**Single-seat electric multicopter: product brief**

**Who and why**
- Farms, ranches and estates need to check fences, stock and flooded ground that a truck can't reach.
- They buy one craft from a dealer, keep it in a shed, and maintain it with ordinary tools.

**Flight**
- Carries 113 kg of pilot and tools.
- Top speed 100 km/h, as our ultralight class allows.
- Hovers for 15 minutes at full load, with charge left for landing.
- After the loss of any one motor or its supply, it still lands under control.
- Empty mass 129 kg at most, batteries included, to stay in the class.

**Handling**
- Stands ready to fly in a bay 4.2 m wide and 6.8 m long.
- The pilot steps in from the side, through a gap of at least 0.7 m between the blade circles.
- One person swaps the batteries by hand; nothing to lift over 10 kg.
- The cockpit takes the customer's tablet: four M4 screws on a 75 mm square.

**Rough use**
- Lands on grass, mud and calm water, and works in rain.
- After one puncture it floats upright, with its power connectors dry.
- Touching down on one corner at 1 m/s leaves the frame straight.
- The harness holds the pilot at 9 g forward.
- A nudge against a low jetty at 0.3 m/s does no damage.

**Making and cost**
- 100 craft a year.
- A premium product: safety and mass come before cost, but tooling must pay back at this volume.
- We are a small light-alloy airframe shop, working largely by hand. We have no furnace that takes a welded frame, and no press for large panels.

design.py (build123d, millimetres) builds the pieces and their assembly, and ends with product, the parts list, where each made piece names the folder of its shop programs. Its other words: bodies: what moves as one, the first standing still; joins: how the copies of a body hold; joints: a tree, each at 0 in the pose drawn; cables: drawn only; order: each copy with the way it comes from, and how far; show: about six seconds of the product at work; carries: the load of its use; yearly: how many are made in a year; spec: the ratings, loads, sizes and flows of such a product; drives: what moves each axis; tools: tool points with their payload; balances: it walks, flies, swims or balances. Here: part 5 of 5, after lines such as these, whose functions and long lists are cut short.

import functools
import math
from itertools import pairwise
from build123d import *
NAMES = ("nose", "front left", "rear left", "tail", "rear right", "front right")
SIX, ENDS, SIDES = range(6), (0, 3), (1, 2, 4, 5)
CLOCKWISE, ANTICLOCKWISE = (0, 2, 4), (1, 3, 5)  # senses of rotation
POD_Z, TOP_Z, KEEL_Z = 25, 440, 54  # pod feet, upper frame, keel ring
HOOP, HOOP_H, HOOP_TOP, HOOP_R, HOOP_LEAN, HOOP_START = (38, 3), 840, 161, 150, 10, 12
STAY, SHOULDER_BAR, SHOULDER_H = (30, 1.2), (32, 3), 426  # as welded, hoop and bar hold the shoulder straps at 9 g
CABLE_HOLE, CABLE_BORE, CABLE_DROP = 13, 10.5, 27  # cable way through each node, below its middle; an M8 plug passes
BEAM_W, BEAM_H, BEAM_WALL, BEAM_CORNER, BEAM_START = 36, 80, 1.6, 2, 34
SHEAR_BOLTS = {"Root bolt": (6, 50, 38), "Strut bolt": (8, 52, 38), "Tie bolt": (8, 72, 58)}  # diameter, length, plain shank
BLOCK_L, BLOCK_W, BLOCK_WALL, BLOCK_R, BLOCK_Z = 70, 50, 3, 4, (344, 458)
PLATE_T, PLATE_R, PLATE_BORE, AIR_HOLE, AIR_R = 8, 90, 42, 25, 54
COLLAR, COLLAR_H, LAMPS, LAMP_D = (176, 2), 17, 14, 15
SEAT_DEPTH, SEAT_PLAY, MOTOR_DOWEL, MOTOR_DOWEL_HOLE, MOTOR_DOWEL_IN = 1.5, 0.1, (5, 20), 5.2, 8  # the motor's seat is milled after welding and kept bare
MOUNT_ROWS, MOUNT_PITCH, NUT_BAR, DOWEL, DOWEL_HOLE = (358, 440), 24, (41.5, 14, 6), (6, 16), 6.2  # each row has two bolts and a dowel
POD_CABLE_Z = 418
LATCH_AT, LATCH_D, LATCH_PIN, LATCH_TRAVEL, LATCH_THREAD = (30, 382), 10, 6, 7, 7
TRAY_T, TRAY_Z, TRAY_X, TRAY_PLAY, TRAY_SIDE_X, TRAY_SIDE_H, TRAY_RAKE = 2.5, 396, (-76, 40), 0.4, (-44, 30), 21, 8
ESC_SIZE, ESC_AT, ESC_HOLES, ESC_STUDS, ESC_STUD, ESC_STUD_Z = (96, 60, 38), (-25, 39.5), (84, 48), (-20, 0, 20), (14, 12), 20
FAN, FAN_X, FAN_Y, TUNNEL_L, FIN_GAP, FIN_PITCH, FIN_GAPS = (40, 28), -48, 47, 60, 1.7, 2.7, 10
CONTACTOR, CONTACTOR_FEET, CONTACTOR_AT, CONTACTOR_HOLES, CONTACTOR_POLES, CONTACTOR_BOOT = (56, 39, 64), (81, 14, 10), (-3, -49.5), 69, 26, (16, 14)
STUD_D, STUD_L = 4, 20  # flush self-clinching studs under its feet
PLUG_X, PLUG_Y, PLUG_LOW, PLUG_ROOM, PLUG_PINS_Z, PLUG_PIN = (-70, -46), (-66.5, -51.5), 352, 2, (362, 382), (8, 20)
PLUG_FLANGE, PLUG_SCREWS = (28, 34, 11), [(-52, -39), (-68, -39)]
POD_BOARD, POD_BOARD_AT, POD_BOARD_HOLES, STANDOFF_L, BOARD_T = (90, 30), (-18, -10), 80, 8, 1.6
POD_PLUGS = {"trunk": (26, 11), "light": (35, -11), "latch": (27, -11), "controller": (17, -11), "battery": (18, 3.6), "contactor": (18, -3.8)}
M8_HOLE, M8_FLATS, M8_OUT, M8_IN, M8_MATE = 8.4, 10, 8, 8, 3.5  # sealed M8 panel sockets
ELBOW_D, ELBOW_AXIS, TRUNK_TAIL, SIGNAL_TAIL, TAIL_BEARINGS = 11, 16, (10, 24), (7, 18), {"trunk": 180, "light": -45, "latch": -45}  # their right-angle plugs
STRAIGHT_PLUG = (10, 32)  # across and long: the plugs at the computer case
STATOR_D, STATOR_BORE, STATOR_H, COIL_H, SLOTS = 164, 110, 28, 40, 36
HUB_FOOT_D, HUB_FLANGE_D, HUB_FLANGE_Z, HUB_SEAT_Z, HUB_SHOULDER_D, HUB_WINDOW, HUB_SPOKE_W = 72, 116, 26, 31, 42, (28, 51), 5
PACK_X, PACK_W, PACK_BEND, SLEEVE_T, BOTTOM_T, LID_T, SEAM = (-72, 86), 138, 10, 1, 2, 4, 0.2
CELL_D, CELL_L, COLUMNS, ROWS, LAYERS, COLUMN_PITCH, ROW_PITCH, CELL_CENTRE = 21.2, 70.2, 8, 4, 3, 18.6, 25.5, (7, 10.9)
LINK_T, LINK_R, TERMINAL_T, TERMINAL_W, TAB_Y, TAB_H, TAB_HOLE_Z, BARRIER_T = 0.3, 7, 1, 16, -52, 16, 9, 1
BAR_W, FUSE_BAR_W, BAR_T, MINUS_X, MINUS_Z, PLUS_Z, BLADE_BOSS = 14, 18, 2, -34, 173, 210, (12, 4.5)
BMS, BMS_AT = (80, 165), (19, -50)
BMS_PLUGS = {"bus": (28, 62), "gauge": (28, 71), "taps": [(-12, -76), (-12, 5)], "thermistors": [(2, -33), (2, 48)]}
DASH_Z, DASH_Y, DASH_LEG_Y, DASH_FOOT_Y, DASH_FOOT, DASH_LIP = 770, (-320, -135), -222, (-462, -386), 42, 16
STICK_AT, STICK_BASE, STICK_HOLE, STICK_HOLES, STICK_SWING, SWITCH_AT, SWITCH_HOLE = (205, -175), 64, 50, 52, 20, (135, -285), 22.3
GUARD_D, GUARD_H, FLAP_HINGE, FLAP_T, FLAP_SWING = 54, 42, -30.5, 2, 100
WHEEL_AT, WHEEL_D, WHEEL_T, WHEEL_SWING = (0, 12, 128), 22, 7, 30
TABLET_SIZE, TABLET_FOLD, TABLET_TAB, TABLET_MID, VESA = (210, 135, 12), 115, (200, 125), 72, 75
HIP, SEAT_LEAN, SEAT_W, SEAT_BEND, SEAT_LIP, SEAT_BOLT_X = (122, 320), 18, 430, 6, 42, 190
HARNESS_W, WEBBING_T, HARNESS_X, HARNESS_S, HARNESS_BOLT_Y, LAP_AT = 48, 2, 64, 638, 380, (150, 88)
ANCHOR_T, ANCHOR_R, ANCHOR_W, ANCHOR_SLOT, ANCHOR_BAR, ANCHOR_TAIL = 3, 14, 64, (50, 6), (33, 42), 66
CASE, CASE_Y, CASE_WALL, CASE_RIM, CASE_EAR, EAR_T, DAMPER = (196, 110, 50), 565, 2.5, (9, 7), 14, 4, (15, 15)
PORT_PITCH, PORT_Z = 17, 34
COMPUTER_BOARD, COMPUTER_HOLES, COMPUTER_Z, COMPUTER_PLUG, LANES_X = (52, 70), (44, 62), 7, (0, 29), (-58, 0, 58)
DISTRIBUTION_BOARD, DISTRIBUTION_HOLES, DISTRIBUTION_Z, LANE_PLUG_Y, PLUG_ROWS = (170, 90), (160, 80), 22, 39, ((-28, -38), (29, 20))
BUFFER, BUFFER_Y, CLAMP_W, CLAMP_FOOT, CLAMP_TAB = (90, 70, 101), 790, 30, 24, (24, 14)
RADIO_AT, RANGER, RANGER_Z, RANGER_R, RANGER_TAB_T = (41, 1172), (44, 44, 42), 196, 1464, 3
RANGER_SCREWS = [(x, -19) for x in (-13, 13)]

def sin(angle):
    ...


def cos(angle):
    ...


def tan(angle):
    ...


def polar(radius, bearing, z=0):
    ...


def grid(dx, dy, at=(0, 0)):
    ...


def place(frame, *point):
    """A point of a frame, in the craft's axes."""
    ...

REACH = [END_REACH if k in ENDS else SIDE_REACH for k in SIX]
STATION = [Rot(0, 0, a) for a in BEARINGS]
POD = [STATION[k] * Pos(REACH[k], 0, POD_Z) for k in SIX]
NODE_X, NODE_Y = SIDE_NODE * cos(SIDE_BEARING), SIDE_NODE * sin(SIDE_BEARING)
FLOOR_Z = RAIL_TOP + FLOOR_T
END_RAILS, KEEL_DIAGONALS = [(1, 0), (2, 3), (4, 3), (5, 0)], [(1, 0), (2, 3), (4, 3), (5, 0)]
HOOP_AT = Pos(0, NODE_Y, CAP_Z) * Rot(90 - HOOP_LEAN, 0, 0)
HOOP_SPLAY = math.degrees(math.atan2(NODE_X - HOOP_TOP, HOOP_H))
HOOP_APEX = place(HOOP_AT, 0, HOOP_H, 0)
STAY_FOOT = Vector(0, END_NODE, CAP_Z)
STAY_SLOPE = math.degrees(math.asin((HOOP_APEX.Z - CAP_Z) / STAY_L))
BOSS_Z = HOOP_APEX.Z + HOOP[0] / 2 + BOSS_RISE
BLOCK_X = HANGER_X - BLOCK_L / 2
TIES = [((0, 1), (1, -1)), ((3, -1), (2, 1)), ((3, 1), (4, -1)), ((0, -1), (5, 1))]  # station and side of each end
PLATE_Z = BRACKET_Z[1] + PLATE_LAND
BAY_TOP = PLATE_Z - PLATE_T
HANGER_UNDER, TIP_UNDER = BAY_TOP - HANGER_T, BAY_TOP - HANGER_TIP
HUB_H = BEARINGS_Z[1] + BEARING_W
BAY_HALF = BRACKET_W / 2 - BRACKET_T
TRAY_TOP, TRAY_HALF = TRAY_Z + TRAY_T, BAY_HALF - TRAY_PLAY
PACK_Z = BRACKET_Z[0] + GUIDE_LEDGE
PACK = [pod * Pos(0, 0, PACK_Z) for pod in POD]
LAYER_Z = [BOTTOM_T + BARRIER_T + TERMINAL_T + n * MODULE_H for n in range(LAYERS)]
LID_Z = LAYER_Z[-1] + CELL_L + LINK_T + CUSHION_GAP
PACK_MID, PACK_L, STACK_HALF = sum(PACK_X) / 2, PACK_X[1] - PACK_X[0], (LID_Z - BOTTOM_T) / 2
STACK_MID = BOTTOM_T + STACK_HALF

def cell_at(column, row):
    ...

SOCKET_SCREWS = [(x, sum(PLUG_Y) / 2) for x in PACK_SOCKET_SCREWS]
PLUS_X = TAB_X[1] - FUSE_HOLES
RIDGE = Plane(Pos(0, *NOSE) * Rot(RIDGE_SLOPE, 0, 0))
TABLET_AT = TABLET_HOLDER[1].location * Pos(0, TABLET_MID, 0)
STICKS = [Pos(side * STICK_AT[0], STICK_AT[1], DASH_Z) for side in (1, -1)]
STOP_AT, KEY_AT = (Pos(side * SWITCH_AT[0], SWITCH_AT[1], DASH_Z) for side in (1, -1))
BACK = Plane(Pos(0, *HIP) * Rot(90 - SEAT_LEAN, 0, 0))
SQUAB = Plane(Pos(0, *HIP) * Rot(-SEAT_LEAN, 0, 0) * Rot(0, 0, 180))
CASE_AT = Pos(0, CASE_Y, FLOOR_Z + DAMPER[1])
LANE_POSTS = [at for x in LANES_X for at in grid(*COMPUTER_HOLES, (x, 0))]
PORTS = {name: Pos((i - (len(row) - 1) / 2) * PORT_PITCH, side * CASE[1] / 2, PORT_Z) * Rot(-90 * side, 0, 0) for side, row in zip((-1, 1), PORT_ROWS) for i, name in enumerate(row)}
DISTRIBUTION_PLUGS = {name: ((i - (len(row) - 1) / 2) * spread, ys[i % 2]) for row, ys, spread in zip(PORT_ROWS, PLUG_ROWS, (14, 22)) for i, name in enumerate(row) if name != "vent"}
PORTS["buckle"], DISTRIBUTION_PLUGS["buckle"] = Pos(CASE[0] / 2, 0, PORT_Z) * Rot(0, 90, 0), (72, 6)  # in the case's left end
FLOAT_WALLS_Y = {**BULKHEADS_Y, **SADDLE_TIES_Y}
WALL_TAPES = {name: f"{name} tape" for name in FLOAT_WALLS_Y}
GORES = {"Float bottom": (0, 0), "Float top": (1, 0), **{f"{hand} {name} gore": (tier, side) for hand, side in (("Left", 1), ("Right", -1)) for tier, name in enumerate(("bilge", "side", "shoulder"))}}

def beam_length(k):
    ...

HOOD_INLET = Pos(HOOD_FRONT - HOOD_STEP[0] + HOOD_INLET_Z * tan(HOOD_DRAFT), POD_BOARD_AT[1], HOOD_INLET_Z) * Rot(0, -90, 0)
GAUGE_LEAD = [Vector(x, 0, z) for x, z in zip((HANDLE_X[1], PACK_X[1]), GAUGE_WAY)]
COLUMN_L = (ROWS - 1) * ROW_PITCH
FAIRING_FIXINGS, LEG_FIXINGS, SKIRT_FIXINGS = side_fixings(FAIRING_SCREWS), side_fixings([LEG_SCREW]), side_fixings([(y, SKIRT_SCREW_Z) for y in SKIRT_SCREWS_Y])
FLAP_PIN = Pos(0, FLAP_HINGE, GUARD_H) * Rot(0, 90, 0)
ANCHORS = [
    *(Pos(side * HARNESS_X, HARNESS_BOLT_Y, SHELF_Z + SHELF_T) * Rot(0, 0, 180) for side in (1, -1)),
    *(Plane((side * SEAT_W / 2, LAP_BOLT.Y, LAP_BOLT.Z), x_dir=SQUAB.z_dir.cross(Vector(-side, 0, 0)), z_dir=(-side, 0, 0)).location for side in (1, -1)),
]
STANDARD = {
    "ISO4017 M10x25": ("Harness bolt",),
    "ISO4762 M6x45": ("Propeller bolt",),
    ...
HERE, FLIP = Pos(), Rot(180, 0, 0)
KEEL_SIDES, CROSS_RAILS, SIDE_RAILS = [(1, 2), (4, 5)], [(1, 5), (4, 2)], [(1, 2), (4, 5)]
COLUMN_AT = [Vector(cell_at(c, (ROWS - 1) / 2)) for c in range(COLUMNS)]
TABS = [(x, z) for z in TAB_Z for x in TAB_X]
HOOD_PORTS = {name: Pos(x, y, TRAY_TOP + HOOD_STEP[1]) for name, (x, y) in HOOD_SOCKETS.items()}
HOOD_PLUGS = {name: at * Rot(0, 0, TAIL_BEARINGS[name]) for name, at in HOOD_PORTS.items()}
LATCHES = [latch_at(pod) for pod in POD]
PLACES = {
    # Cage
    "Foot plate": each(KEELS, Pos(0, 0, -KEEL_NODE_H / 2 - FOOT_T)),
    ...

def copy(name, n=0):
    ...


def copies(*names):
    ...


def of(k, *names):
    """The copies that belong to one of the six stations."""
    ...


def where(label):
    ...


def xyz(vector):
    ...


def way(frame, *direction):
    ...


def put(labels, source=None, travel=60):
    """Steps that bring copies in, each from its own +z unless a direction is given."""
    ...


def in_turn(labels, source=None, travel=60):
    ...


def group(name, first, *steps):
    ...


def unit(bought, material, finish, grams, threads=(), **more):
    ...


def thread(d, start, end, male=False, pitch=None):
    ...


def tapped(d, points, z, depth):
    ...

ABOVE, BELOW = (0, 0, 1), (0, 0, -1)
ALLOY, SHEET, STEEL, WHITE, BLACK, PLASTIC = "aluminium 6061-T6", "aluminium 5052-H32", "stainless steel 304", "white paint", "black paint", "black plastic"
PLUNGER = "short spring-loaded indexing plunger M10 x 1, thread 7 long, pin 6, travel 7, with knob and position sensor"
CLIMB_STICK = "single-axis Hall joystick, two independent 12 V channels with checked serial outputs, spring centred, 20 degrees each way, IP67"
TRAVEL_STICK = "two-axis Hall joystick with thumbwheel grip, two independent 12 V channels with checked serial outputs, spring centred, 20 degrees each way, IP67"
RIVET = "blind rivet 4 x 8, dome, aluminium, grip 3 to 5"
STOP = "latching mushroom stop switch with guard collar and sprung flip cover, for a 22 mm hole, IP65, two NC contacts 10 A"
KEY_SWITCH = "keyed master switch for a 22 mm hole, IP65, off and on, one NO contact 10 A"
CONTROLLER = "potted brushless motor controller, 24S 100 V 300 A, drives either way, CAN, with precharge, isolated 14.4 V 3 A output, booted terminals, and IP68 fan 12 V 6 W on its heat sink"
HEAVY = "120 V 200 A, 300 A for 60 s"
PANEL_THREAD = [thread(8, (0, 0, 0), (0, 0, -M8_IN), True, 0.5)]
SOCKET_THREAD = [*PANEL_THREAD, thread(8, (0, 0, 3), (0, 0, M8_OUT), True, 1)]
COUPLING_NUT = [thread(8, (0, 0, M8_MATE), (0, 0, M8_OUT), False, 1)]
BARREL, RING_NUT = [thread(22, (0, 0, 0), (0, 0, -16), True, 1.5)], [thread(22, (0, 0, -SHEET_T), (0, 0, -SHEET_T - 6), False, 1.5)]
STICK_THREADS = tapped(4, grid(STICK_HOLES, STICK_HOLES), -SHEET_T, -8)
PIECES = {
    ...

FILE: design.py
    **{name: unit(f"close-tolerance hexagon bolt M{d} x {long}, plain shank {plain}, 10.9", "bolt steel 23MnB4", "zinc steel", round(0.0062 * d * d * (long + 2 * d)), [thread(d, (0, 0, -plain), (0, 0, -long), True)]) for name, (d, long, plain) in SHEAR_BOLTS.items()},
    **{name: {"bought": f"ISO2338 {d}x{long}"} for name, (d, long) in (("Mount dowel", DOWEL), ("Motor dowel", MOTOR_DOWEL))},
    "Fairing washer": unit("nylon washer 15 x 5.3 x 1.2, natural", "PA6", "white plastic", 0.2),
    "Edge washer": unit("nylon washer 15 x 5.3 x 1.2, black", "PA6", PLASTIC, 0.2),
    "Trunk socket": unit("M8 panel socket, 8 poles 1.5 A, keyed, IP67, with O-ring and pigtail", "brass C360", "nickel", 6, SOCKET_THREAD),
    "Signal socket": unit("M8 panel socket, 6 poles 1.5 A, keyed, IP67, with O-ring and pigtail", "brass C360", "nickel", 6, SOCKET_THREAD),
    "Trunk plug": unit("right-angle M8 plug, 8 poles 1.5 A, keyed, IP67, moulded on its lead", "PA6", PLASTIC, 6, COUPLING_NUT),
    "Signal plug": unit("right-angle M8 plug, 6 poles 1.5 A, keyed, IP67, moulded on its lead", "PA6", PLASTIC, 4, COUPLING_NUT),
    "Case trunk plug": unit("straight M8 plug, 8 poles 1.5 A, keyed, IP67, moulded on its lead", "PA6", PLASTIC, 5, COUPLING_NUT),
    "Case signal plug": unit("straight M8 plug, 6 poles 1.5 A, keyed, IP67, moulded on its lead", "PA6", PLASTIC, 5, COUPLING_NUT),
    "Case vent": unit("screw-in pressure vent M8 with membrane and O-ring, IP67", "PA6", PLASTIC, 1, PANEL_THREAD),
    **{name: unit("lock nut M8 x 0.5 for a panel socket", "brass C360", "nickel", 1, [thread(8, (0, 0, 0), (0, 0, 2.5), False, 0.5)]) for name in ("Hood nut", "Case nut")},
    "Shaft nut": unit("self-locking shaft nut KM5, M25 x 1.5", "steel C45", "zinc steel", 28, [thread(25, (0, 0, 0), (0, 0, -7), False, 1.5)]),
    "Motor controller": unit(CONTROLLER, ALLOY, BLACK, 620, tapped(3, grid(*ESC_HOLES), 0, 9)),
    "Controller fan": unit(CONTROLLER, "PBT-GF30", PLASTIC, 55),
    "Contactor": unit(f"sealed DC contactor {HEAVY}, 81 x 39 x 70, 12 V coil with economiser, 6 W to close and 2 W to hold, M6 terminals with boots", "PA6-GF30", PLASTIC, 330),
    "Contactor stud": unit("flush-head self-clinching stud M4 x 20, for a 4 mm hole", STEEL, "stainless steel", 2, [thread(STUD_D, (0, 0, TRAY_T), (0, 0, STUD_L), True)]),
    "Power plug": unit(f"blind-mating battery plug {HEAVY}, floating 2 mm, two 8 mm poles 20 apart and four signal contacts, IP67 when mated", "PA6-GF30", PLASTIC, 65, tapped(3, PLUG_SCREWS, TRAY_TOP, 9)),
    "Power socket": unit(f"sealed blind-mating battery socket {HEAVY}, shrouded and finger-safe, two poles on blades and four signal contacts", "PA6-GF30", PLASTIC, 65, [*tapped(3, SOCKET_SCREWS, LID_Z, -9), thread(6, *((PLUS_X, y, PLUS_Z) for y in (TAB_Y - BAR_T, TAB_Y + BLADE_BOSS[1])))]),
    "Fuse": unit("bolt-down MEGA fuse 250 A 120 V DC, 300 A for 60 s, holes for M6", "PA6-GF30", PLASTIC, 20),
    "Battery vent": unit("self-adhesive battery vent 32 mm, with a membrane that breathes, and bursts at 0.2 bar, IP67", "PC", PLASTIC, 1),
    "Charge gauge": unit("sealed LED strip 3.3 V 0.1 W, seven amber lamps, serial, self-adhesive", "silicone", "#b99a5c plastic", 2),
    "Back pad": unit("self-adhesive EPDM foam pad 60 x 20 x 11", "foam", "black rubber", 2),
    "Top pad": unit("self-adhesive foam slide strip 80 x 12 x 3, faced with PTFE", "foam", "black rubber", 1),
    "Cell": unit("tabless lithium-ion cell 21700, 3.6 V 5 Ah, 70 A, with sleeve and insulating ring", "steel DC01", "#3f6fb5 plastic", 68),
    "Light strip": unit("sealed LED strip 12 V 3 W, green, 14 lamps, self-adhesive, with M8 plug", "silicone", "#a8e6bc plastic", 14),
    "Latch body": unit(PLUNGER, STEEL, "blackened steel", 7, [thread(LATCH_D, (0, 0, 0), (0, 0, -LATCH_THREAD), True, 1)]),
    "Latch knob": unit(PLUNGER, STEEL, PLASTIC, 9),
    "Tube plug": unit("ribbed plug for rectangular tube 70 x 50", "LDPE", "white plastic", 12),
    "Foot plug": unit("short ribbed plug for rectangular tube 70 x 50, with two 13 mm holes", "LDPE", "white plastic", 10),
    "Drain valve": unit("push-in rubber drain valve for a 13 mm hole, groove 3", "rubber", "black rubber", 2, flexible=True),
    **{name: unit("push-in rubber grommet for a 13 mm hole, bore 10.5, groove 4", "rubber", "black rubber", 1, flexible=True) for name in ("Node grommet", "Block grommet", "Pod grommet")},
    "Hood grommet": unit("push-in rubber grommet for a 13 mm hole, bore 10.5, groove 2", "rubber", "black rubber", 1, flexible=True),
    "Motor grommet": unit("push-in rubber grommet for a 25 mm hole, bore 20, groove 8", "rubber", "black rubber", 3, flexible=True),
    **{name: unit("closed-end rivet nut M5 with a seal under its head, grip 0.5 to 3", STEEL, "stainless steel", 3, [thread(5, (0, 0, -6.5), (0, 0, -15))]) for name in ("Float rivet nut", "Bumper rivet nut")},
    "Blind rivet body": unit(RIVET, "aluminium AlMg3.5", "aluminium", 0.33, set=True),
    "Blind rivet mandrel": unit(RIVET, "mild steel", "zinc steel", 0.37, set=True),
    "Air valve": unit("inflation and relief valve for inflatable boats, 24 mm", "PVC", PLASTIC, 25),
    "Seam tape": unit("coated seam tape for inflatable boats, 30 x 0.5, cut to length", "fabric", "black rubber", 175, flexible=True),
    **{tape: unit(f"coated seam tape for inflatable boats, 30 x 0.5, cut to length and folded round the {wall.lower()}", "fabric", "black rubber", 14, flexible=True) for wall, tape in WALL_TAPES.items()},
    "Edge trim": unit("push-on rubber edge trim for 2 mm sheet, 6 x 9, cut to length", "rubber", "black rubber", 30, flexible=True),
    "Float strap": unit("webbing strap 28 mm with bonding patch", "fabric", "black rubber", 10, flexible=True),
    "Harness": unit("four-point harness, 48 mm webbing, rotary buckle with sealed changeover switch, its lead sewn in the left lap strap, wrap-around ends with three-bar slides", "fabric", "dark grey plastic", 715, flexible=True),
    "Climb stick base": unit(CLIMB_STICK, "PA6-GF30", PLASTIC, 130, STICK_THREADS),
    "Climb stick grip": unit(CLIMB_STICK, "PA6-GF30", PLASTIC, 90),
    "Travel stick base": unit(TRAVEL_STICK, "PA6-GF30", PLASTIC, 140, STICK_THREADS),
    "Travel stick gimbal": unit(TRAVEL_STICK, "PA6-GF30", PLASTIC, 8),
    "Travel stick grip": unit(TRAVEL_STICK, "PA6-GF30", PLASTIC, 100),
    "Thumbwheel": unit(TRAVEL_STICK, "PA6-GF30", "dark grey plastic", 4),
    "Tablet": unit("rugged 8 inch tablet, 12 V 10 W, CAN, VESA 75", "PC-ABS", PLASTIC, 480, tapped(4, grid(VESA, VESA), 0, -8)),
    "Stop body": unit(STOP, "PA6-GF30", PLASTIC, 34, BARREL),
    "Stop nut": unit(STOP, "PA6-GF30", PLASTIC, 3, RING_NUT),
    "Stop contacts": unit(STOP, "PA6-GF30", PLASTIC, 22),
    "Stop head": unit(STOP, "PC", "red plastic", 14),
    "Stop cover": unit(STOP, "PC", "clear", 6),
    "Key switch body": unit(KEY_SWITCH, "PA6-GF30", "chrome", 22, BARREL),
    "Key switch nut": unit(KEY_SWITCH, "PA6-GF30", PLASTIC, 3, RING_NUT),
    "Key switch contacts": unit(KEY_SWITCH, "PA6-GF30", PLASTIC, 18),
    "Key": unit(KEY_SWITCH, "brass C360", "nickel", 20),
    "Damper": unit("rubber buffer mount 15 x 15 M4, two tapped holes", "rubber", "black rubber", 6, [thread(4, (0, 0, 0), (0, 0, 5.5)), thread(4, (0, 0, DAMPER[1]), (0, 0, DAMPER[1] - 5.5))]),
    "Buffer battery": unit("LiFePO4 battery 12.8 V 6 Ah with protection board and thermistor", "ABS", PLASTIC, 750),
    "Radio antenna": unit("telemetry radio 900 MHz in its antenna, 12 V, CAN, self-adhesive foot", "ASA", "white plastic", 30),
    "Satellite antenna": unit("GNSS receiver with antenna and compass, 12 V, CAN, M8 stud", "ASA", "dark grey plastic", 45, [thread(8, (0, 0, 0), (0, 0, -10), True)]),
    "Range finder": unit("laser range finder 12 V 1.5 W, 100 m, CAN, IP67", ALLOY, "#c8452c paint", 85, tapped(4, [(x, 0) for x, _ in RANGER_SCREWS], 0, -7)),
    **{name: {"bought": size} for size, names in STANDARD.items() for name in names},
}

# Electrics
# Six drive rails, 86 V (101 V full): each battery's 24S4P cells, 28 mm2 bus bars, fuse, socket, plug, contactor and motor controller, on 25 mm2 leads.
#   Each takes 65 A in hover, 165 A at 2000 rpm and 260 A for seconds. The 10.4 kWh last 18 minutes in hover at full load, and 22 with a pilot of 75 kg.
#   They are insulated from the frame and from the avionics.
#   The controller feeds its stator by three phase leads and reads its Hall sensors by a fourth cable. There are no brakes.
#   With one drive lost, the rotor opposite runs slowly, forward or backward: that gives 34 N m of yaw or more each way while the other four carry the craft down.
#   It runs its own fan, which draws through one grille and blows out of the other and up through the motor: 3.6 W/K, so 31 K in hover.
#   The battery board measures and balances each group, reads two thermistors, lights the gauge, and reports through the signal contacts of the socket; on a fault the charger stops, or the craft lands.
#   Its taps are two looms that fan out to the groups; each is drawn to one link only
# Two avionics rails, 14 V, 3.5 A together; either carries all of it. Rail A is fed by the isolated outputs of the clockwise drives' controllers, rail B by the other three, each through a fuse and a diode.
#   The 12.8 V buffer battery starts both rails through the key switch, and is charged from rail A. In flight neither it nor the key is needed: the key's off is obeyed once the craft has landed.
#   On the distribution board every lead that takes power has a fuse of its own.
#   The stop button has one contact in each rail's run line, on two leads. Each contactor's coil hangs on both lines through diodes: pressed, the button opens all six, and no single break or short opens more than one.
# Three computer boards, each with its own sensors and on both rails, send their commands on a CAN bus and again on an RS-485 link; each pod obeys the middle one of the three.
#   A trunk cable to each pod board carries feed, ground, both run lines, the CAN pair and the link's pair.
#   The pod board drives the contactor's coil, one pod after another, and the light strip, and reads the latch's sensor: an unlatched battery keeps its pod from starting.
#   Controller and battery are on a CAN bus of that pod alone, so a battery's report belongs to its own drive.
#   Each stick has two channels, one on each rail. Tablet, range finder and the three antennas share a second CAN bus. Each has a cable to a socket of the computer case, and so has the switch in the harness buckle.
#   The computers start the rotors only when the harness is buckled and the climb stick raised. On the ground they stop them when the buckle opens or the stick isn't raised; in flight they ignore the buckle.
#   They take it for ground when the rotors lift less than half the weight for a second, and the accelerometers still read 1 g.
#   So after touchdown the pilot holds the climb stick down until the rotors stop: centred, it asks for hover, and they may go on carrying the weight.
# Leads end in keyed plugs or bolted lugs, and are tied to the tubes every 150 mm. Those outside a housing have moulded M8 plugs: straight ones at the computer case, 10 across, which pass every grommet, and right-angle ones at the pods.
#   So a trunk is drawn in from its pod; it slides in the pod's grommet as the hanger gives.
# Plugs inside a housing, lugs and ties aren't drawn
TRUNK_D, POWER_D, PHASE_D, SIGNAL_D, LEAD_D, LOOM_D, CORE_D = 6, 8, 7, 3, 4, 2, 1
WAY_Z, LOOP_Z, LOW_LOOP_Z, ARM_LOOP_Z = TOP_Z - CABLE_DROP, BAY_TOP - 13, TIP_UNDER - 14, HANGER_UNDER - 9  # cable ways under the rails; over a pod's tray, beside its hanger, under its tip and under its arm
ESC_TOP, PLUG_TOP, BOARD_TOP, COIL_Z = TRAY_TOP + ESC_SIZE[2], TRAY_TOP + PLUG_FLANGE[2], TRAY_Z + STANDOFF_L + BOARD_T, PLATE_Z + HUB_SEAT_Z - (COIL_H - STATOR_H) / 2


def cable(d, corners, frame=HERE, body="frame", colour="black"):
    """Straight runs, with bends of a little over three diameters."""
    corners = [place(frame, *p) for p in corners]
    ways = [(b - a).normalized() for a, b in pairwise(corners)]
    through = [(corners[0], ways[0])]
    for p, u, v in zip(corners[1:], ways, ways[1:]):
        back = 3.2 * d * tan(u.get_angle(v) / 2)
        through += [(p - u * back, u), (p + v * back, v)]
    return {"d": d, "finish": f"{colour} rubber", "through": [[body, xyz(p), xyz(u)] for p, u in [*through, (corners[-1], ways[-1])]]}


def from_port(name, drop=True):
    """Out of one socket of the computer case, and down through the deck."""
    mouth, out = (place(CASE_AT * PORTS[name], 0, 0, s) for s in (M8_MATE + STRAIGHT_PLUG[1], 60))
    return [mouth, out, *([Vector(out.X, out.Y, WAY_Z)] if drop else [])]


def case_cables():
    """Each socket's pigtail, and the flat lead of each computer board."""
    top, edge = DISTRIBUTION_Z + BOARD_T, DISTRIBUTION_BOARD[1] / 2 + CORE_D
    pigtails = [[place(PORTS[name], 0, 0, -M8_IN), place(PORTS[name], 0, 0, -M8_IN - 3), (*at, PORT_Z), (*at, top)] for name, at in DISTRIBUTION_PLUGS.items()]
    flats = [[(x, y, z) for y, z in ((COMPUTER_PLUG[1], COMPUTER_Z + BOARD_T), (COMPUTER_PLUG[1], 17), (edge, 17), (edge, top + 8), (LANE_PLUG_Y, top + 8), (LANE_PLUG_Y, top))] for x in LANES_X]
    return [cable(CORE_D, corners, CASE_AT) for corners in pigtails + flats]


def pod_plug(name, z=BOARD_TOP):
    return POD_BOARD_AT[0] + POD_PLUGS[name][0], POD_BOARD_AT[1] + POD_PLUGS[name][1], z


def from_elbow(name, tail, run):
    """The end of a plug's tail, and a point so far on."""
    return [place(HOOD_PLUGS[name], tail[1] + s, 0, ELBOW_AXIS) for s in (0, run)]


def out_to_pod(k, inside):
    """Through the node, along the beam and into the pod."""
    node = REACH[k] + BLOCK_X - BLOCK_L / 2 - beam_length(k) - BEAM_START
    return [place(STATION[k], node - inside, 0, WAY_Z), place(STATION[k], node + 200, 0, WAY_Z), *(place(POD[k], *p) for p in ((-300, 0, POD_CABLE_Z), (-67, 0, POD_CABLE_Z), *from_elbow("trunk", TRUNK_TAIL, 22)[::-1]))]


def lane(side, x, *stations):
    return [(side * x, y, WAY_Z) for y in stations]


def to_dash(side, x, *end):
    """Forward under the seat's side, and up inside the dash's leg."""
    return [*lane(side, x, 380, -290), (side * (x + 20), -290, 620), (side * (x - 10), -280, DASH_Z - 35), *end]


def pod_cables(pod):
    """Those that cross from the pod to its tray end at the bay's mouth."""
    (x, y), stud_x, stud_z = CONTACTOR_AT, ESC_AT[0] + ESC_SIZE[0] / 2 + 7, TRAY_TOP + ESC_STUD_Z + ESC_STUD[0] / 2
    hall, studs = Vector(stud_x - 12, FAN_Y, ESC_TOP), [Vector(stud_x, ESC_AT[1] + at, stud_z) for at in ESC_STUDS]
    inlet, lamp_z = Pos(0, 0, TRAY_TOP) * HOOD_INLET, PLATE_Z + COLLAR_H / 2
    rear, front, boot = x - CONTACTOR_POLES / 2, x + CONTACTOR_POLES / 2, CONTACTOR_BOOT[0] / 2
    light, latch = (from_elbow(name, SIGNAL_TAIL, 6.5) for name in ("light", "latch"))
    way_up = polar(AIR_R, -60) + (4, 0, 0)

    def to_motor(stud, aside, bearing):
        return [stud, stud + (0, 0, 18), polar(AIR_R, 60, LOOP_Z) + aside, polar(AIR_R, 60, PLATE_Z + 6) + aside, polar(STATOR_D / 2 - 14, bearing, COIL_Z)]

    def from_hood(name, d, side, rise, *onward):
        return cable(d, [pod_plug(name), pod_plug(name, 418), *(place(inlet, 0, 0, s) + (0, side, rise) for s in (-6, 12)), *onward], pod)

    return [
        cable(POWER_D, [(-58, -59, PLUG_TOP), (-58, -59, LOOP_Z), (rear - boot, y, LOOP_Z)], pod, colour="red"),
        cable(POWER_D, [(front, y + boot, LOOP_Z), (front, -22, LOW_LOOP_Z), (front, 18, LOW_LOOP_Z), (front, 18, ESC_TOP)], pod, colour="red"),
        cable(POWER_D, [(-52, -39, PLUG_TOP), (-52, -39, ARM_LOOP_Z), (-52, 6, ARM_LOOP_Z), (-52, 18, ESC_TOP)], pod),
        *(cable(PHASE_D, to_motor(stud, polar(4.5, 120 * n - 120), 50 + 10 * n), pod) for n, stud in enumerate(studs)),
        cable(SIGNAL_D, to_motor(hall, polar(7.5, 180), 85), pod),
        cable(SIGNAL_D, [*light, (35, -36, LOW_LOOP_Z), way_up + (0, 0, LOOP_Z + 2), way_up + (0, 0, lamp_z + 2), polar(AIR_R, -110, lamp_z), polar(AIR_R, -170, lamp_z), (-COLLAR[0] / 2, 0, lamp_z)], pod),
        cable(SIGNAL_D, [*latch, (33, -56, 446), (35, 2.6 - BAY_HALF, 410), (35, 2.6 - BAY_HALF, LATCH_AT[1] + 12), (LATCH_AT[0], 2.6 - BAY_HALF, LATCH_AT[1] + 5)], pod),
        from_hood("controller", SIGNAL_D, 0, 2, (-26, ESC_AT[1] - ESC_SIZE[1] / 2, 428)),
        from_hood("contactor", LOOM_D, -2.5, -1, (-24, y + CONTACTOR[1] / 2, 426)),
        from_hood("battery", LOOM_D, 1, -2, (-68, -24, 426), (-68, -46, 426), (-68, -46, PLUG_TOP)),
        *(cable(CORE_D, [place(at, 0, 0, -M8_IN), place(at, 0, 0, -M8_IN - 4), pod_plug(name, BOARD_TOP + 9), pod_plug(name)], pod) for name, at in HOOD_PORTS.items()),
    ]


def battery_cables(k):
    pack, body, wall, top = PACK[k], f"{NAMES[k]} battery", PACK_X[1] - SLEEVE_T - 1.1, LAYER_Z[0] + BMS[1]
    board, bead = pack.inverse() * PLACES["Battery board"][k], Vector(cell_at(COLUMNS - 2, 0)) + Vector(CELL_D / 2, 0).rotate(Axis.Z, -40)
    bus, gauge, *taps = (place(board, *at, BOARD_T) for at in (BMS_PLUGS["bus"], BMS_PLUGS["gauge"], *BMS_PLUGS["taps"]))
    probes = [place(board, *at, BOARD_T) for at in BMS_PLUGS["thermistors"]]
    outer, root = (p + (0, 0, STACK_MID) for p in GAUGE_LEAD)
    link = Vector(COLUMN_AT[3].X, COLUMN_AT[3].Y - COLUMN_L / 2 - LINK_R, LAYER_Z[2] + CELL_L)
    return [
        cable(LOOM_D, [bus, bus + (0, -8, 0), (20, -60, top + 5), (-12, -60, top + 7), (-12, -60, PLUG_LOW - PACK_Z)], pack, body),
        *(cable(LOOM_D, [p, p + (0, -out, 0), (p.X, p.Y - out, top + 6), (link.X + aside, -50, top + 22), (link.X + aside, -38, top + 30), link + (aside, 0, 0)], pack, body) for p, out, aside in zip(taps, (12, 9), (-1.5, 1.5))),  # cell taps
        *(cable(LOOM_D, [p, p + (0, -9, 0), (bead.X, p.Y - 9, p.Z), (bead.X, bead.Y, p.Z)], pack, body) for p in probes),  # twin leads; each ends in a thermistor that is taped to a cell
        cable(CORE_D, [outer, root + (root - outer).normalized() * 2.6, (wall, -8, root.Z + 2), (wall, -40, 195), (72, -45.5, 195), (gauge.X, -46.5, 193), (gauge.X, -58, 188), gauge + (0, -8, 0), gauge], pack, body),
    ]


def antenna_lead():
    """From the crown down the stay, across to the hoop's left leg."""
    def on_leg(s):
        return place(HOOP_AT, NODE_X - s * tan(HOOP_SPLAY), s, -HOOP[0] / 2 - 5)

    def on_stay(s):
        return HOOP_APEX + (STAY_FOOT - HOOP_APEX).normalized() * s + Vector(0, sin(STAY_SLOPE), cos(STAY_SLOPE)) * (STAY[0] / 2 + 8)

    return [(0, HOOP_APEX.Y + 26, BOSS_Z + 6), on_stay(30), on_stay(120), on_stay(160) + (30, 0, 0), on_stay(190) + (55, -50, -20), on_leg(690), on_leg(600), on_leg(70), (120, 420, FLOOR_Z + 50), *from_port("satellite antenna", False)[::-1]]


def buckle_lead():
    """Forward outside the seat's left cheek, tied through its hole, and over its edge to the lap strap."""
    strap, x = place(ANCHORS[2], 0, ANCHOR_TAIL + 5, (WEBBING_T + ANCHOR_T) / 2), SEAT_W / 2 + 11
    return [*from_port("buckle", False), (x, 370, strap.Z - 12), (x, strap.Y, strap.Z), strap]


def radio_lead(name, side):
    """Along the deck, with its slack in a loop behind the antenna."""
    x, y, low = side * RADIO_AT[0], RADIO_AT[1], FLOOR_Z + 8
    return [*from_port(name, False), (side * 58, 720, 498), (side * 58, 830, 498), (side * 22, 960, low), (side * 22, y + 20, low), (x, y + 95, low + 30), (x, y + 95, low + 125), (x, y + 30, low + 125), (x, y + 30, low + 45), (x, y + 13, low + 45)]


STOP_SIDE, KEY_SIDE = ((side * (SWITCH_AT[0] + 10), SWITCH_AT[1], DASH_Z - 35) for side in (1, -1))
CABLES = [
    cable(TRUNK_D, [*from_port("front left"), *lane(1, 258, 380), *out_to_pod(1, 103)]),
    cable(TRUNK_D, [*from_port("front right"), *lane(-1, 258, 380), *out_to_pod(5, 103)]),
    cable(TRUNK_D, [*from_port("nose"), *lane(1, 248, 380, -380), *out_to_pod(0, 250)]),
    cable(TRUNK_D, [*from_port("rear left"), *lane(1, 264, 420), *out_to_pod(2, 92)]),
    cable(TRUNK_D, [*from_port("rear right"), *lane(-1, 264, 420), *out_to_pod(4, 92)]),
    cable(TRUNK_D, [*from_port("tail"), *out_to_pod(3, 200)]),
    cable(LEAD_D, [*from_port("climb stick"), *to_dash(1, 240, (STICK_AT[0], STICK_AT[1] - STICK_BASE / 2, DASH_Z - 25))]),
    cable(LEAD_D, [*from_port("travel stick"), *to_dash(-1, 242, (-STICK_AT[0], STICK_AT[1] - STICK_BASE / 2, DASH_Z - 25))]),
    cable(LEAD_D, [*from_port("stop A"), *to_dash(1, 232, STOP_SIDE)]),
    cable(LEAD_D, [*from_port("stop B"), *to_dash(-1, 224, (-160, -240, DASH_Z - 40), (70, -240, DASH_Z - 35), (SWITCH_AT[0] - 10, SWITCH_AT[1], DASH_Z - 35))]),
    cable(LEAD_D, [*from_port("key"), *to_dash(-1, 230, KEY_SIDE)]),
    cable(LEAD_D, [*from_port("tablet"), *to_dash(-1, 236)[:-1], (-190, -345, DASH_Z - 50), (-70, -345, DASH_Z + 30), place(TABLET_AT, 0, 0, 60), TABLET_AT.position]),
    cable(LEAD_D, [*from_port("range finder"), *lane(-1, 249, 380, -380), (-34, -1250, WAY_Z), (-34, -1340, 380), (-30, -1400, RANGER_Z - 20), (-30, RANGER[0] / 2 - RANGER_R, RANGER_Z - 20)]),
    cable(SIGNAL_D, antenna_lead()),
    cable(SIGNAL_D, buckle_lead()),
    *(cable(SIGNAL_D, radio_lead(name, side), colour="white") for name, side in (("left radio", 1), ("right radio", -1))),
    *(cable(SIGNAL_D, [*(p + (side * 1.5, 0, 0) for p in from_port("buffer", False)), (side * 25, 700, 590), (side * 25, BUFFER_Y - 25, 590), (side * 25, BUFFER_Y - 25, FLOOR_Z + BUFFER[2] + 6)], colour=colour) for side, colour in ((1, "red"), (-1, "black"))),
    *case_cables(),
    *(lead for k in SIX for lead in pod_cables(POD[k]) + battery_cables(k)),
]


def join(kind, firsts, seconds):
    """Each of the first copies to its share of the second."""
    return [[a, seconds[n * len(seconds) // len(firsts)], kind] for n, a in enumerate(firsts)]

def cage_joins():
    """TIG welds, made in a jig; the cage is then drilled and coated. Its walls are sized for the metal as welded, with one rotor stopped, and for a touch at 1 m/s on any one pod."""
    caps, keels, nodes = copies("Node cap"), copies("Keel sleeve"), copies("Node sleeve")
    joins = [pair for names, sleeves in ((copies("Foot plate"), keels), (copies("Strut lug"), keels), (copies("Strut lug"), copies("Foot plate")), (caps[:6], keels), (caps[6:12], nodes), (caps[12:], nodes), (copies("Root spigot"), nodes)) for pair in join("weld", names, sleeves)]
    for name, ends, sleeves in (("Keel tube", KEEL_SIDES, keels), ("Keel diagonal", KEEL_DIAGONALS, keels), ("Keel cross tube", CROSS_RAILS, keels), ("End rail", END_RAILS, nodes), ("Cross rail", CROSS_RAILS, nodes), ("Side rail", SIDE_RAILS, nodes)):
        joins += [[copy(name, n), sleeves[k], "weld"] for n, pair in enumerate(ends) for k in pair]
    joins += [[label, copy("End rail", n), "weld"] for label in copies("Floor bearer", "Footrest bearer") for n, (_, k) in enumerate(END_RAILS) if k == 0]
    joins += [[copy("Keel diagonal", n), copy("Keel cross tube", ENDS.index(k)), "weld"] for n, (_, k) in enumerate(KEEL_DIAGONALS)]
    joins += join("weld", copies("Rail boss"), copies("Cross rail", "Footrest bearer"))
    joins += [[copy("Upright", n), caps[k + row], "weld"] for n, k in enumerate(SIDES) for row in (0, 6)]
    joins += join("weld", copies("Hoop socket"), [caps[14], caps[16]]) + join("weld", copies("Hoop socket", "Shoulder bar", "Hoop stay", "Antenna boss"), copies("Roll hoop"))
    return joins + [["Hoop stay-1", caps[15], "weld"], ["Harness shelf-1", "Shoulder bar-1", "weld"], ["Ranger bracket-1", "End strut-1", "weld"]]


def outrigger(k):
    """The welded pieces of one outrigger: beam, tip block, strut, post and lugs."""
    n, (beam_name, strut_name) = (ENDS.index(k), ("End boom", "End strut")) if k in ENDS else (SIDES.index(k), ("Side beam", "Side strut"))
    lugs = [copy("Tie lug", i) for i, (station, _) in enumerate(end for tie in TIES for end in tie) if station == k]
    return copy(beam_name, n), copy("Tip block", k), copy(strut_name, n), [copy("End post", n)] * (k in ENDS), lugs


def station_joins(k):
    top, block, brace, posts, lugs = outrigger(k)
    joins = join("weld", [top, brace, *lugs], [block]) + join("weld", [brace, *posts], [top]) + join("weld", posts, [brace])
    for kind, names, base in (
        ("weld", ["Base plate", "Motor plate"], "Pod bracket"), ("weld", ["Light collar"], "Motor plate"), ("glue", ["Light strip"], "Light collar"),
        ("press", ["Tray nut", "Standoff", "Contactor stud"], "Electronics tray"), ("press", ["Cover nut"], "Bay cover"), ("press", ["Strap nut"], "Pod bracket"),  # self-clinching
        ("press", ["Mount dowel"], "Nut bar"), ("press", ["Mount dowel"], "Tip block"), ("press", ["Motor dowel"], "Stator hub"),
        ("glue", ["Back pad"], "Pod bracket"), ("glue", ["Top pad"], "Electronics tray"),
        ("glue", ["Board hood"], "Electronics tray"),  # sealant, which also fills its grommet
        ("crimp", ["Float rivet nut"], "Pod float"), ("crimp", ["Bumper rivet nut"], "Bumper"),
        ("glue", ["Stator"], "Stator hub"), ("press", ["Bearing inner ring"], "Rotor shaft"), ("glue", ["Magnet ring"], "Rotor bell"),
        ("press", ["Bearing outer ring"], "Stator hub"),  # with retaining compound, good to 175 C
        ("weld", ["Battery sleeve", "Stack rod"], "Battery bottom"), ("weld", ["Latch cup"], "Battery sleeve"),  # TIG, tight all round: afloat, a battery dips up to 100 mm
        ("glue", ["Battery lid", "Power socket"], "Battery sleeve"), ("glue", ["Power socket"], "Battery lid"),  # sealant, also under the lid's screws and round the gauge's lead
        ("glue", ["Cell cushion"], "Battery lid"), ("glue", ["Battery vent"], "Battery sleeve"), ("glue", ["Charge gauge"], "Battery handle"),
        ("press", ["Handle insert"], "Battery handle"), ("press", ["Hood insert"], "Board hood"),  # knurled, and melted in
        ("press", ["Tube plug", "Foot plug"], "Tip block"), ("press", ["Drain valve"], "Foot plug"),  # held by ribs that aren't drawn
        ("press", ["Node grommet"], "Node sleeve"), ("press", ["Block grommet"], "Tip block"), ("press", ["Pod grommet"], "Pod bracket"), ("press", ["Motor grommet"], "Motor plate"), ("press", ["Hood grommet"], "Board hood"),  # pushed in, and held by their lips
    ):
        joins += join(kind, of(k, *names), of(k, base))
    return joins


def module(k, layer, name):
    """The copies of one piece in one of a battery's modules."""
    labels = of(k, name)
    return labels[layer * len(labels) // LAYERS:][:len(labels) // LAYERS]


def battery_joins(k):
    """Each module is laser-welded from above and below before it is stacked. The cells of the middle one stand the other way up."""
    joins, nuts = [], of(k, "Terminal nut", "Fuse nut")
    for layer in range(LAYERS):
        cells, links, terminals = (module(k, layer, name) for name in ("Cell", "Series link", "Cell terminal"))
        chain = [terminals[0], *links, terminals[1]]
        joins += [[cell, chain[n // ROWS + end], "weld"] for n, cell in enumerate(cells) for end in (0, 1)]
        joins += [[holder, cells[c * ROWS], "glue"] for holder in module(k, layer, "Cell holder") for c in (0, COLUMNS // 2, COLUMNS - 1)]
        joins += join("glue", terminals, module(k, layer, "Fire barrier"))
    return joins + join("press", nuts, of(k, "Cell terminal", "Minus terminal", "Plus terminal")) + join("glue", module(k, 0, "Cell holder"), of(k, "Battery board"))


# Screws without a nylon-insert nut or a wedge-lock washer go in with threadlocker; those through the fairing and the batteries' lids have a nylon patch instead. No join names either
JOINS = [
    *cage_joins(), *(pair for k in SIX for pair in station_joins(k) + battery_joins(k)),
    *join("glue", copies(*GORES), copies("Seam tape")),  # airtight laps
    *(pair for wall, tape in WALL_TAPES.items() for pair in join("glue", copies(wall, *GORES), copies(tape))),
    *join("glue", copies("Edge trim"), copies("Left seat cheek", "Right seat cheek")),
    *join("glue", copies("Air valve"), copies("Float top")),
    *join("glue", copies("Float pad"), copies("Floor bearer", "Cross rail")),
    *([strap, bilge, "glue"] for strap, bilge in zip(copies("Float strap"), copies("Left bilge gore", "Right bilge gore"))), *join("tie", copies("Float strap"), copies("Keel tube")),
    *join("press", copies("Blind rivet mandrel"), copies("Blind rivet body")), *join("press", copies("Floor nut"), copies("Floor plate")), *join("press", copies("Deck nut"), copies("Rear deck")),
    *join("press", copies("Fairing nut"), ["Footrest-1", *["Dash-1"] * len(FAIRING_FIXINGS + LEG_FIXINGS), *["Floor plate-1"] * len(SKIRT_FIXINGS)]),
    *([copy("Harness"), plate, "tie"] for plate in copies("Harness anchor")),
    *join("press", copies("Case insert"), copies("Computer case")),  # knurled, and melted in
    *join("weld", copies("Seat rib", "Seat spine", "Left seat cheek", "Right seat cheek"), copies("Seat pan")), *([rib, cheek, "weld"] for rib in copies("Seat rib") for cheek in copies("Left seat cheek", "Right seat cheek")),
    *join("glue", copies("Back cushion", "Base cushion"), copies("Seat pan")),
    *join("glue", copies("Radio antenna"), copies("Rear deck")),
]


def propeller(k):
    return copy("Clockwise propeller" if k in CLOCKWISE else "Anticlockwise propeller", k // 2)


# Each rotor is balanced to G 6.3 as assembled, with its propeller: 0.1 kg mm at hover speed. No step says so
ROTOR_PIECES = ("Rotor shaft", "Shaft nut", "Bearing inner ring", "Inner spacer", "Rotor bell", "Magnet ring", "Bell screw", "Propeller clamp", "Propeller washer", "Propeller bolt")
BATTERY_PIECES = (
    "Battery bottom", "Battery sleeve", "Latch cup", "Battery vent", "Battery lid", "Battery handle", "Handle insert", "Charge gauge", "Stack rod", "Bottom screw", "Lid screw", "Cell", "Cell holder", "Fire barrier",
    "Cell terminal", "Series strip", "Series link", "Minus terminal", "Plus terminal", "Terminal nut", "Terminal screw", "Cell cushion", "Battery board", "Power socket", "Fuse", "Fuse nut", "Fuse washer", "Fuse screw",
)
BODIES = {
    "frame": [],
    **{f"{NAMES[k]} rotor": [propeller(k), *of(k, *ROTOR_PIECES)] for k in SIX},
    **{f"{NAMES[k]} battery": of(k, *BATTERY_PIECES) for k in SIX},
    **{f"{NAMES[k]} latch": of(k, "Latch knob") for k in SIX},
    "climb stick": copies("Climb stick grip"), "pitch stick": copies("Travel stick gimbal"), "roll stick": copies("Travel stick grip"), "thumbwheel": copies("Thumbwheel"), "stop cover": copies("Stop cover"), "stop button": copies("Stop head"), "key": copies("Key"),
}


def joint(name, kind, frame, axis, on="frame", **more):
    return {"name": name, "type": kind, "on": on, "moves": name, "at": xyz(frame.position), "axis": xyz(way(frame, *axis)), **more}


JOINTS = [
    *(joint(f"{NAMES[k]} rotor", "hinge", POD[k] * Pos(0, 0, PLATE_Z + HUB_H / 2), BELOW if k in CLOCKWISE else ABOVE) for k in SIX),
    *(joint(f"{NAMES[k]} latch", "slide", LATCHES[k], ABOVE, range=[0, LATCH_TRAVEL], holds_by=of(k, "Latch body", "Latch knob")) for k in SIX),
    *(joint(f"{NAMES[k]} battery", "slide", PACK[k], (1, 0, 0), range=[0, PACK_L], comes_out=True, after={f"{NAMES[k]} latch": LATCH_TRAVEL}) for k in SIX),
    joint("climb stick", "hinge", STICKS[0], (1, 0, 0), range=[-STICK_SWING, STICK_SWING], holds_by=copies("Climb stick base", "Climb stick grip")),
    joint("pitch stick", "hinge", STICKS[1], (1, 0, 0), range=[-STICK_SWING, STICK_SWING], holds_by=copies("Travel stick base", "Travel stick gimbal")),
    joint("roll stick", "hinge", STICKS[1], (0, 1, 0), "pitch stick", range=[-STICK_SWING, STICK_SWING], holds_by=copies("Travel stick gimbal", "Travel stick grip")),
    joint("thumbwheel", "hinge", PLACES["Thumbwheel"][0], ABOVE, "roll stick", range=[-WHEEL_SWING, WHEEL_SWING], holds_by=copies("Travel stick grip", "Thumbwheel")),
    joint("stop cover", "hinge", STOP_AT * FLAP_PIN, ABOVE, range=[0, FLAP_SWING], holds_by=copies("Stop body", "Stop cover")),
    joint("stop button", "slide", STOP_AT, BELOW, range=[0, 5], holds_by=copies("Stop body", "Stop head"), after={"stop cover": FLAP_SWING}),
    joint("key", "hinge", KEY_AT, ABOVE, range=[-90, 0], holds_by=copies("Key switch body", "Key")),
]


def cage_order():
    caps, up_hoop = copies("Node cap"), way(HOOP_AT, 0, 1, 0)
    return [
        {"put": copies("Foot plate")},
        *(step for labels in (copies("Keel sleeve"), copies("Keel tube"), copies("Keel cross tube"), copies("Keel diagonal"), copies("Strut lug"), caps[:6], copies("Upright"), caps[6:12], copies("Node sleeve")) for step in put(labels, ABOVE, 100)),
        *in_turn(copies("Side rail", "Cross rail", "End rail"), ABOVE, 100), *({"put": [label], "path": [[0, 120, 0], [0, 0, 100]]} for label in copies("Footrest bearer", "Floor bearer")),
        *put(copies("Rail boss")), *put(copies("Root spigot"), ABOVE, 100), *put(caps[12:], ABOVE), *put("Hoop stay-1", ABOVE),
        *group("hoop", "Roll hoop-1", put("Shoulder bar-1", -up_hoop, 450), put("Antenna boss-1"), *(put(label, -way(where(label), 0, 0, 1)) for label in copies("Hoop socket"))),
        *put("@hoop", (0, -0.5, 0.87), 100), *put("Harness shelf-1", ABOVE), *put(copies("Node grommet"), travel=12),
        *put(copies("Float pad"), BELOW, 30),
        *group(
            "belly float", "Float bottom-1", *(put(copies(name), (side, 0, 0), 220) for name, (tier, side) in GORES.items() if side and tier < 2),
            [{"put": copies(*FLOAT_WALLS_Y), "in_place": "opened"}], [{"put": copies(*WALL_TAPES.values()), "in_place": "wound"}],
            *(put(copies(name), (side, 0, 0.3), 240) for name, (tier, side) in GORES.items() if tier == 2), put("Float top-1", travel=160), [{"put": copies("Seam tape"), "in_place": "wound"}],
        ),
        {"put": ["@belly float"], "in_place": "opened"},  # laid in folded, and blown up there
        {"put": copies("Air valve"), "path": [[0, 0, 140], [600, 0, 0]]}, {"put": copies("Float strap"), "in_place": "tied"},
    ]


def outrigger_order(k):
    (top, block, brace, posts, lugs), out = outrigger(k), way(POD[k], 1, 0, 0)
    steps = [*put(block, out), *put(posts, BELOW), *put(brace, BELOW), *(step for lug in lugs for step in put(lug, way(where(lug), 0, 1, 0))), *put(["Ranger bracket-1"] * (k == 0), BELOW)]
    return [*group(f"{NAMES[k]} outrigger", top, steps), *put(f"@{NAMES[k]} outrigger", out, 150), *put(of(k, "Strut bush")), *put(of(k, "Root washer"), travel=10), *put(of(k, "Strut bolt", "Root bolt")), *put(of(k, "Strut nut", "Root nut"), travel=20)]


def motor_order(k):
    rings = [list(pair) for pair in zip(of(k, "Bearing outer ring"), of(k, "Bearing inner ring"))]
    return [
        *group(f"{NAMES[k]} bell", of(k, "Rotor bell"), put(of(k, "Magnet ring"), BELOW), put(of(k, "Rotor shaft"), BELOW), put(of(k, "Bell screw"))),
        *group(f"{NAMES[k]} motor", of(k, "Stator hub"), put(of(k, "Stator", "Motor dowel")), put(rings[1], ABOVE), put(of(k, "Inner spacer"), BELOW), put(rings[0], BELOW), put(f"@{NAMES[k]} bell", ABOVE, 110), put(of(k, "Shaft nut"), BELOW)),
    ]


def module_order(k, layer):
    name = f"{NAMES[k]} module {layer + 1}"
    cells, holders, links, terminals, barrier = (module(k, layer, piece) for piece in ("Cell", "Cell holder", "Series link", "Cell terminal", "Fire barrier"))
    nuts = of(k, "Terminal nut")[2 * layer:]
    return [
        *(step for terminal, clinch in zip(terminals, nuts) for step in group(terminal, terminal, put(clinch, travel=10))),
        *group(name, cells, in_turn(holders, ABOVE, 80), put(links[::2], ABOVE, 20), put(links[1::2], BELOW, 20), in_turn([f"@{terminal}" for terminal in terminals], BELOW, 30), put(barrier, BELOW, 20)),
    ]


def battery_order(k):
    name, nuts, screws, aside = NAMES[k], of(k, "Terminal nut")[len(TABS):], of(k, "Terminal screw"), way(PACK[k], 0, -1, 0)
    return [
        *(step for layer in range(LAYERS) for step in module_order(k, layer)),
        *group(f"{name} minus bar", of(k, "Minus terminal"), put(nuts, travel=10)),
        *group(f"{name} plus bar", of(k, "Plus terminal"), put(of(k, "Fuse nut"), travel=10)),
        *group(
            f"{name} cells", f"@{name} module 1", in_turn([f"@{name} module {layer + 1}" for layer in range(1, LAYERS)], ABOVE), put(of(k, "Battery board"), ABOVE, 230),
            put(of(k, "Series strip")), in_turn([f"@{name} minus bar", f"@{name} plus bar", *of(k, "Power socket", "Fuse")], aside), put(of(k, "Fuse washer"), travel=10), put([*screws, *of(k, "Fuse screw")], travel=20),
        ),
        *group(f"{name} handle", of(k, "Battery handle"), put(of(k, "Handle insert", "Charge gauge"), travel=20)),
        *group(f"{name} lid", of(k, "Battery lid"), put(of(k, "Cell cushion"), BELOW)),
        *group(
            f"{name} battery", of(k, "Battery bottom"), put(of(k, "Stack rod")), put(of(k, "Battery sleeve"), ABOVE, 230), put(of(k, "Latch cup"), travel=20), put(of(k, "Battery vent"), travel=20),
            put(f"@{name} handle", way(PACK[k], 1, 0, 0)), put(of(k, "Bottom screw")), put(f"@{name} cells", ABOVE, 230), put(f"@{name} lid", ABOVE), put(of(k, "Lid screw")),
        ),
    ]


def through_bay(k, label, lift):
    """In by the open front of the battery bay, then to its side and down."""
    side = math.copysign(1, (POD[k].inverse() * where(label) * Pos(0, 1, 0)).position.Y)
    return {"put": [label], "path": [[0, 0, lift + 1], xyz(way(POD[k], 0, -20 * side, 0)), xyz(way(POD[k], 170, 0, 0))]}


def past_latch(k, label):
    """Slid into the pod with the latch's knob pulled."""
    return {**put(label, way(POD[k], 1, 0, 0), 170)[0], "aside": {copy("Latch knob", k): xyz(way(LATCHES[k], 0, 0, LATCH_TRAVEL))}}


def pod_order(k):
    """The trunk is pulled in before the tray. All leads to the tray are joined through the open mouth, which the bumper's cover then shuts."""
    name, out, (lower, upper) = NAMES[k], way(POD[k], 1, 0, 0), of(k, "Nut bar")
    sockets = [copy("Trunk socket", k), *copies("Signal socket")[2 * k:2 * k + 2]]
    return [
        *motor_order(k),
        *group(f"{name} float", of(k, "Pod float"), put(of(k, "Float rivet nut"))),
        *group(
            f"{name} pod", of(k, "Pod bracket"), put(of(k, "Base plate"), BELOW), put(of(k, "Motor plate")), put(of(k, "Light collar")), put(of(k, "Strap nut"), travel=10), put(of(k, "Back pad"), travel=180),
            put(of(k, "Latch body", "Latch knob")), put(of(k, "Latch nut"), travel=20), put(of(k, "Light strip")), put(of(k, "Motor grommet")),
            put(of(k, "Mount strap"), -out), put(of(k, "Strap screw"), travel=20), put(of(k, "Pod grommet"), travel=20), put(of(k, "Pod hanger"), -out, 150),
            put(f"@{name} motor", ABOVE), put(of(k, "Motor washer"), travel=10), put(of(k, "Long hanger screw", "Hanger screw", "Motor screw"), travel=45),
            put(f"@{name} float", BELOW), [through_bay(k, label, 0) for label in of(k, "Battery guide")], [through_bay(k, label, 25) for label in of(k, "Float screw")],
        ),
        *put(of(k, "Block grommet"), travel=12), *put(lower, BELOW, 40), *put(upper, ABOVE, 40), *put(of(k, "Mount dowel"), travel=30),
        *put(f"@{name} pod", out), *put(of(k, "Mount washer"), travel=180), *put(of(k, "Mount bolt", "Short mount bolt"), travel=180), *put(of(k, "Tube plug")), {"put": of(k, "Foot plug"), "path": [[0, 0, -25], xyz(way(POD[k], 0, 250, 0))]}, *put(of(k, "Drain valve"), travel=20),
        *group(f"{name} hood", of(k, "Board hood"), put(of(k, "Hood insert", "Hood grommet"), travel=12), put(sockets, travel=20), put(of(k, "Hood nut"), travel=40)),
        *group(
            f"{name} tray", of(k, "Electronics tray"), put(of(k, "Tray nut"), travel=10), put(of(k, "Standoff", "Contactor stud"), BELOW), put(of(k, "Pod board")), put(of(k, "Pod board screw")), put(f"@{name} hood", ABOVE),
            put(of(k, "Motor controller", "Controller fan", "Contactor"), ABOVE), put(of(k, "Power plug"), -out), put(of(k, "Unit screw")), put(of(k, "Top pad"), BELOW),
            put(of(k, "Contactor washer"), travel=80), put(of(k, "Contactor nut"), travel=80),
        ),
        past_latch(k, f"@{name} tray"), *put(of(k, "Tray screw")), *({"put": [label], "path": [[0, 0, 6], xyz(out * 70)]} for label in of(k, "Signal plug", "Trunk plug")[::-1]),
        *group(f"{name} bumper", of(k, "Bumper"), put(of(k, "Bumper rivet nut"))),
        *group(f"{name} cover", of(k, "Bay cover"), put(of(k, "Cover nut"), travel=10), put(f"@{name} bumper", out), put(of(k, "Bumper screw"), travel=20)),
        *put(f"@{name} cover", out), *put(of(k, "Cover screw")),
    ]


def switch_order(nut_name, contacts, *front):
    return [*put(copies(*front)), *put(copies(nut_name), BELOW), *put(copies(contacts), BELOW)]


def computer_order():
    screws, lanes, boards = copies("Case screw"), len(LANE_POSTS), len(LANE_POSTS) + 4
    return group(
        "computer", "Computer case-1", put(copies("Case insert")), put([*copies("Trunk socket")[6:], *copies("Signal socket")[12:], "Case vent-1"], travel=20), put(copies("Case nut"), travel=10),
        put(copies("Computer board")), put(screws[:lanes]), put("Distribution board-1"), put(screws[lanes:boards]), put("Computer gasket-1"), put("Computer lid-1"), put(screws[boards:]),
    )


def cockpit_order():
    rivets, deck_screws, washers = copies("Blind rivet body", "Blind rivet mandrel"), copies("Deck screw"), copies("Harness washer")
    ridge_nut, *side_nuts = copies("Fairing nut")
    return [
        *group("floor", "Floor plate-1", put([*copies("Floor nut"), *side_nuts[-len(SKIRT_FIXINGS):]], travel=10)), *put("@floor", ABOVE),
        *computer_order(),
        *group(
            "deck", "Rear deck-1", put(copies("Deck nut")), put(copies("Damper")), put(copies("Lower damper screw")), put("@computer", ABOVE), put(copies("Upper damper screw")),
            put("Buffer battery-1"), put("Buffer clamp-1", travel=110), put(deck_screws[4:]),
        ),
        {"put": ["@deck"], "path": [[0, 0, 30], [700, 0, 0]]}, *put(rivets, travel=20), *put(copies("Radio antenna", "Case trunk plug", "Case signal plug"), travel=20),
        *group("seat", "Seat pan-1", put(copies("Seat rib"), -SQUAB.z_dir), put("Seat spine-1", -BACK.z_dir), put("Left seat cheek-1", (1, 0, 0)), put("Right seat cheek-1", (-1, 0, 0)), put(copies("Edge trim"), BELOW, 120)), *put("@seat", ABOVE, 200),
        *put(copies("Seat bolt", "Shelf screw")), *put(copies("Shelf nut"), travel=10), *in_turn(copies("Base cushion", "Back cushion")),
        *put(washers[:4], travel=20), *put(copies("Harness anchor"), travel=20), *put(copies("Harness bolt"), travel=30), *put(washers[4:], travel=20), *put(copies("Harness nut"), travel=20),
        {"put": copies("Harness"), "in_place": "threaded"},
        *group("footrest", "Footrest-1", put(ridge_nut, travel=10)), *put("@footrest", ABOVE), *put(copies("Footrest bolt")),
        *group(
            "dash", "Dash-1", put(side_nuts[:-len(SKIRT_FIXINGS)], travel=10),
            put(copies("Climb stick base", "Climb stick grip"), BELOW, 160), put(copies("Travel stick base", "Travel stick gimbal", "Travel stick grip", "Thumbwheel"), BELOW, 160), put(copies("Stick screw"), travel=15),
            switch_order("Stop nut", "Stop contacts", "Stop body", "Stop head", "Stop cover"), switch_order("Key switch nut", "Key switch contacts", "Key switch body", "Key"),
            put("Tablet-1", way(TABLET_AT, *BELOW)), put(copies("Tablet screw"), travel=20),
        ),
        *put("@dash", ABOVE), *put(copies("Floor screw"), travel=15),
        *put("Satellite antenna-1"), *put("Range finder-1", BELOW), *put(copies("Ranger screw"), travel=10),
        {"put": ["Rear cover-1"], "path": [[0, 40, 130], [600, 0, 0]]}, *put(deck_screws[:4], travel=12), *put("Fairing-1", RIDGE.z_dir, 500), *put(copies("Fairing washer", "Edge washer"), travel=20), *put(copies("Fairing screw")),
    ]


def finishing_order(k):
    return [*battery_order(k), past_latch(k, f"@{NAMES[k]} battery"), *put(propeller(k)), *put(of(k, "Propeller clamp")), *put(of(k, "Propeller washer")), *put(of(k, "Propeller bolt"))]


ORDER = [
    *cage_order(), *(step for k in SIDES for step in outrigger_order(k)), *(step for tie in copies("Tie") for step in put(tie, way(where(tie), -1, 0, 0))),
    *(step for k in ENDS for step in outrigger_order(k)), *put(copies("Tie bush")), *put(copies("Tie bolt"), travel=80), *put(copies("Tie nut")),
    *(step for k in SIX for step in pod_order(k)), *cockpit_order(), *(step for k in SIX for step in finishing_order(k)),
]
ROTORS = [f"{name} rotor" for name in NAMES]
PAYLOAD_KG, TORQUE, PEAK_TORQUE, RPM, THRUST = 113, 57, 76, 2000, 735

product = {
    "name": "Single-seat electric hexacopter",
    "yearly": 100,
    "pieces": PIECES,
    "bodies": BODIES,
    "joins": JOINS,
    "joints": JOINTS,
    "drives": [{"joint": ROTORS[k], "by": of(k, "Stator", "Magnet ring"), "rated": TORQUE, "peak": PEAK_TORQUE, "speed": 6 * RPM, "brake": False} for k in SIX],
    "tools": [{"on": "Seat pan-1", "at": [0, 0, TOP_Z], "payload_kg": PAYLOAD_KG}],
    "balances": True,
    "cables": CABLES,
    "order": ORDER,
    "show": [
        {"move": {"key": -90}, "seconds": 0.5},
        {"light": True, "seconds": 0.3},
        {"move": {**dict.fromkeys(ROTORS, 180), "climb stick": STICK_SWING}, "seconds": 1.5},
        {"move": {**dict.fromkeys(ROTORS, 720), "climb stick": 0, "pitch stick": STICK_SWING}, "seconds": 2, "steady": True},
        {"move": {**dict.fromkeys(ROTORS, 1260), "pitch stick": 0, "roll stick": STICK_SWING, "thumbwheel": WHEEL_SWING}, "seconds": 2, "steady": True},
    ],
    "carries": [{"on": ["Seat pan-1"], "newtons": round(9.81 * PAYLOAD_KG)}],
    "spec": {"grams": 129000, "volts": 86, "loads": [{"on": label, "newtons": THRUST, "way": ABOVE} for label in copies("Propeller clamp")]},
}
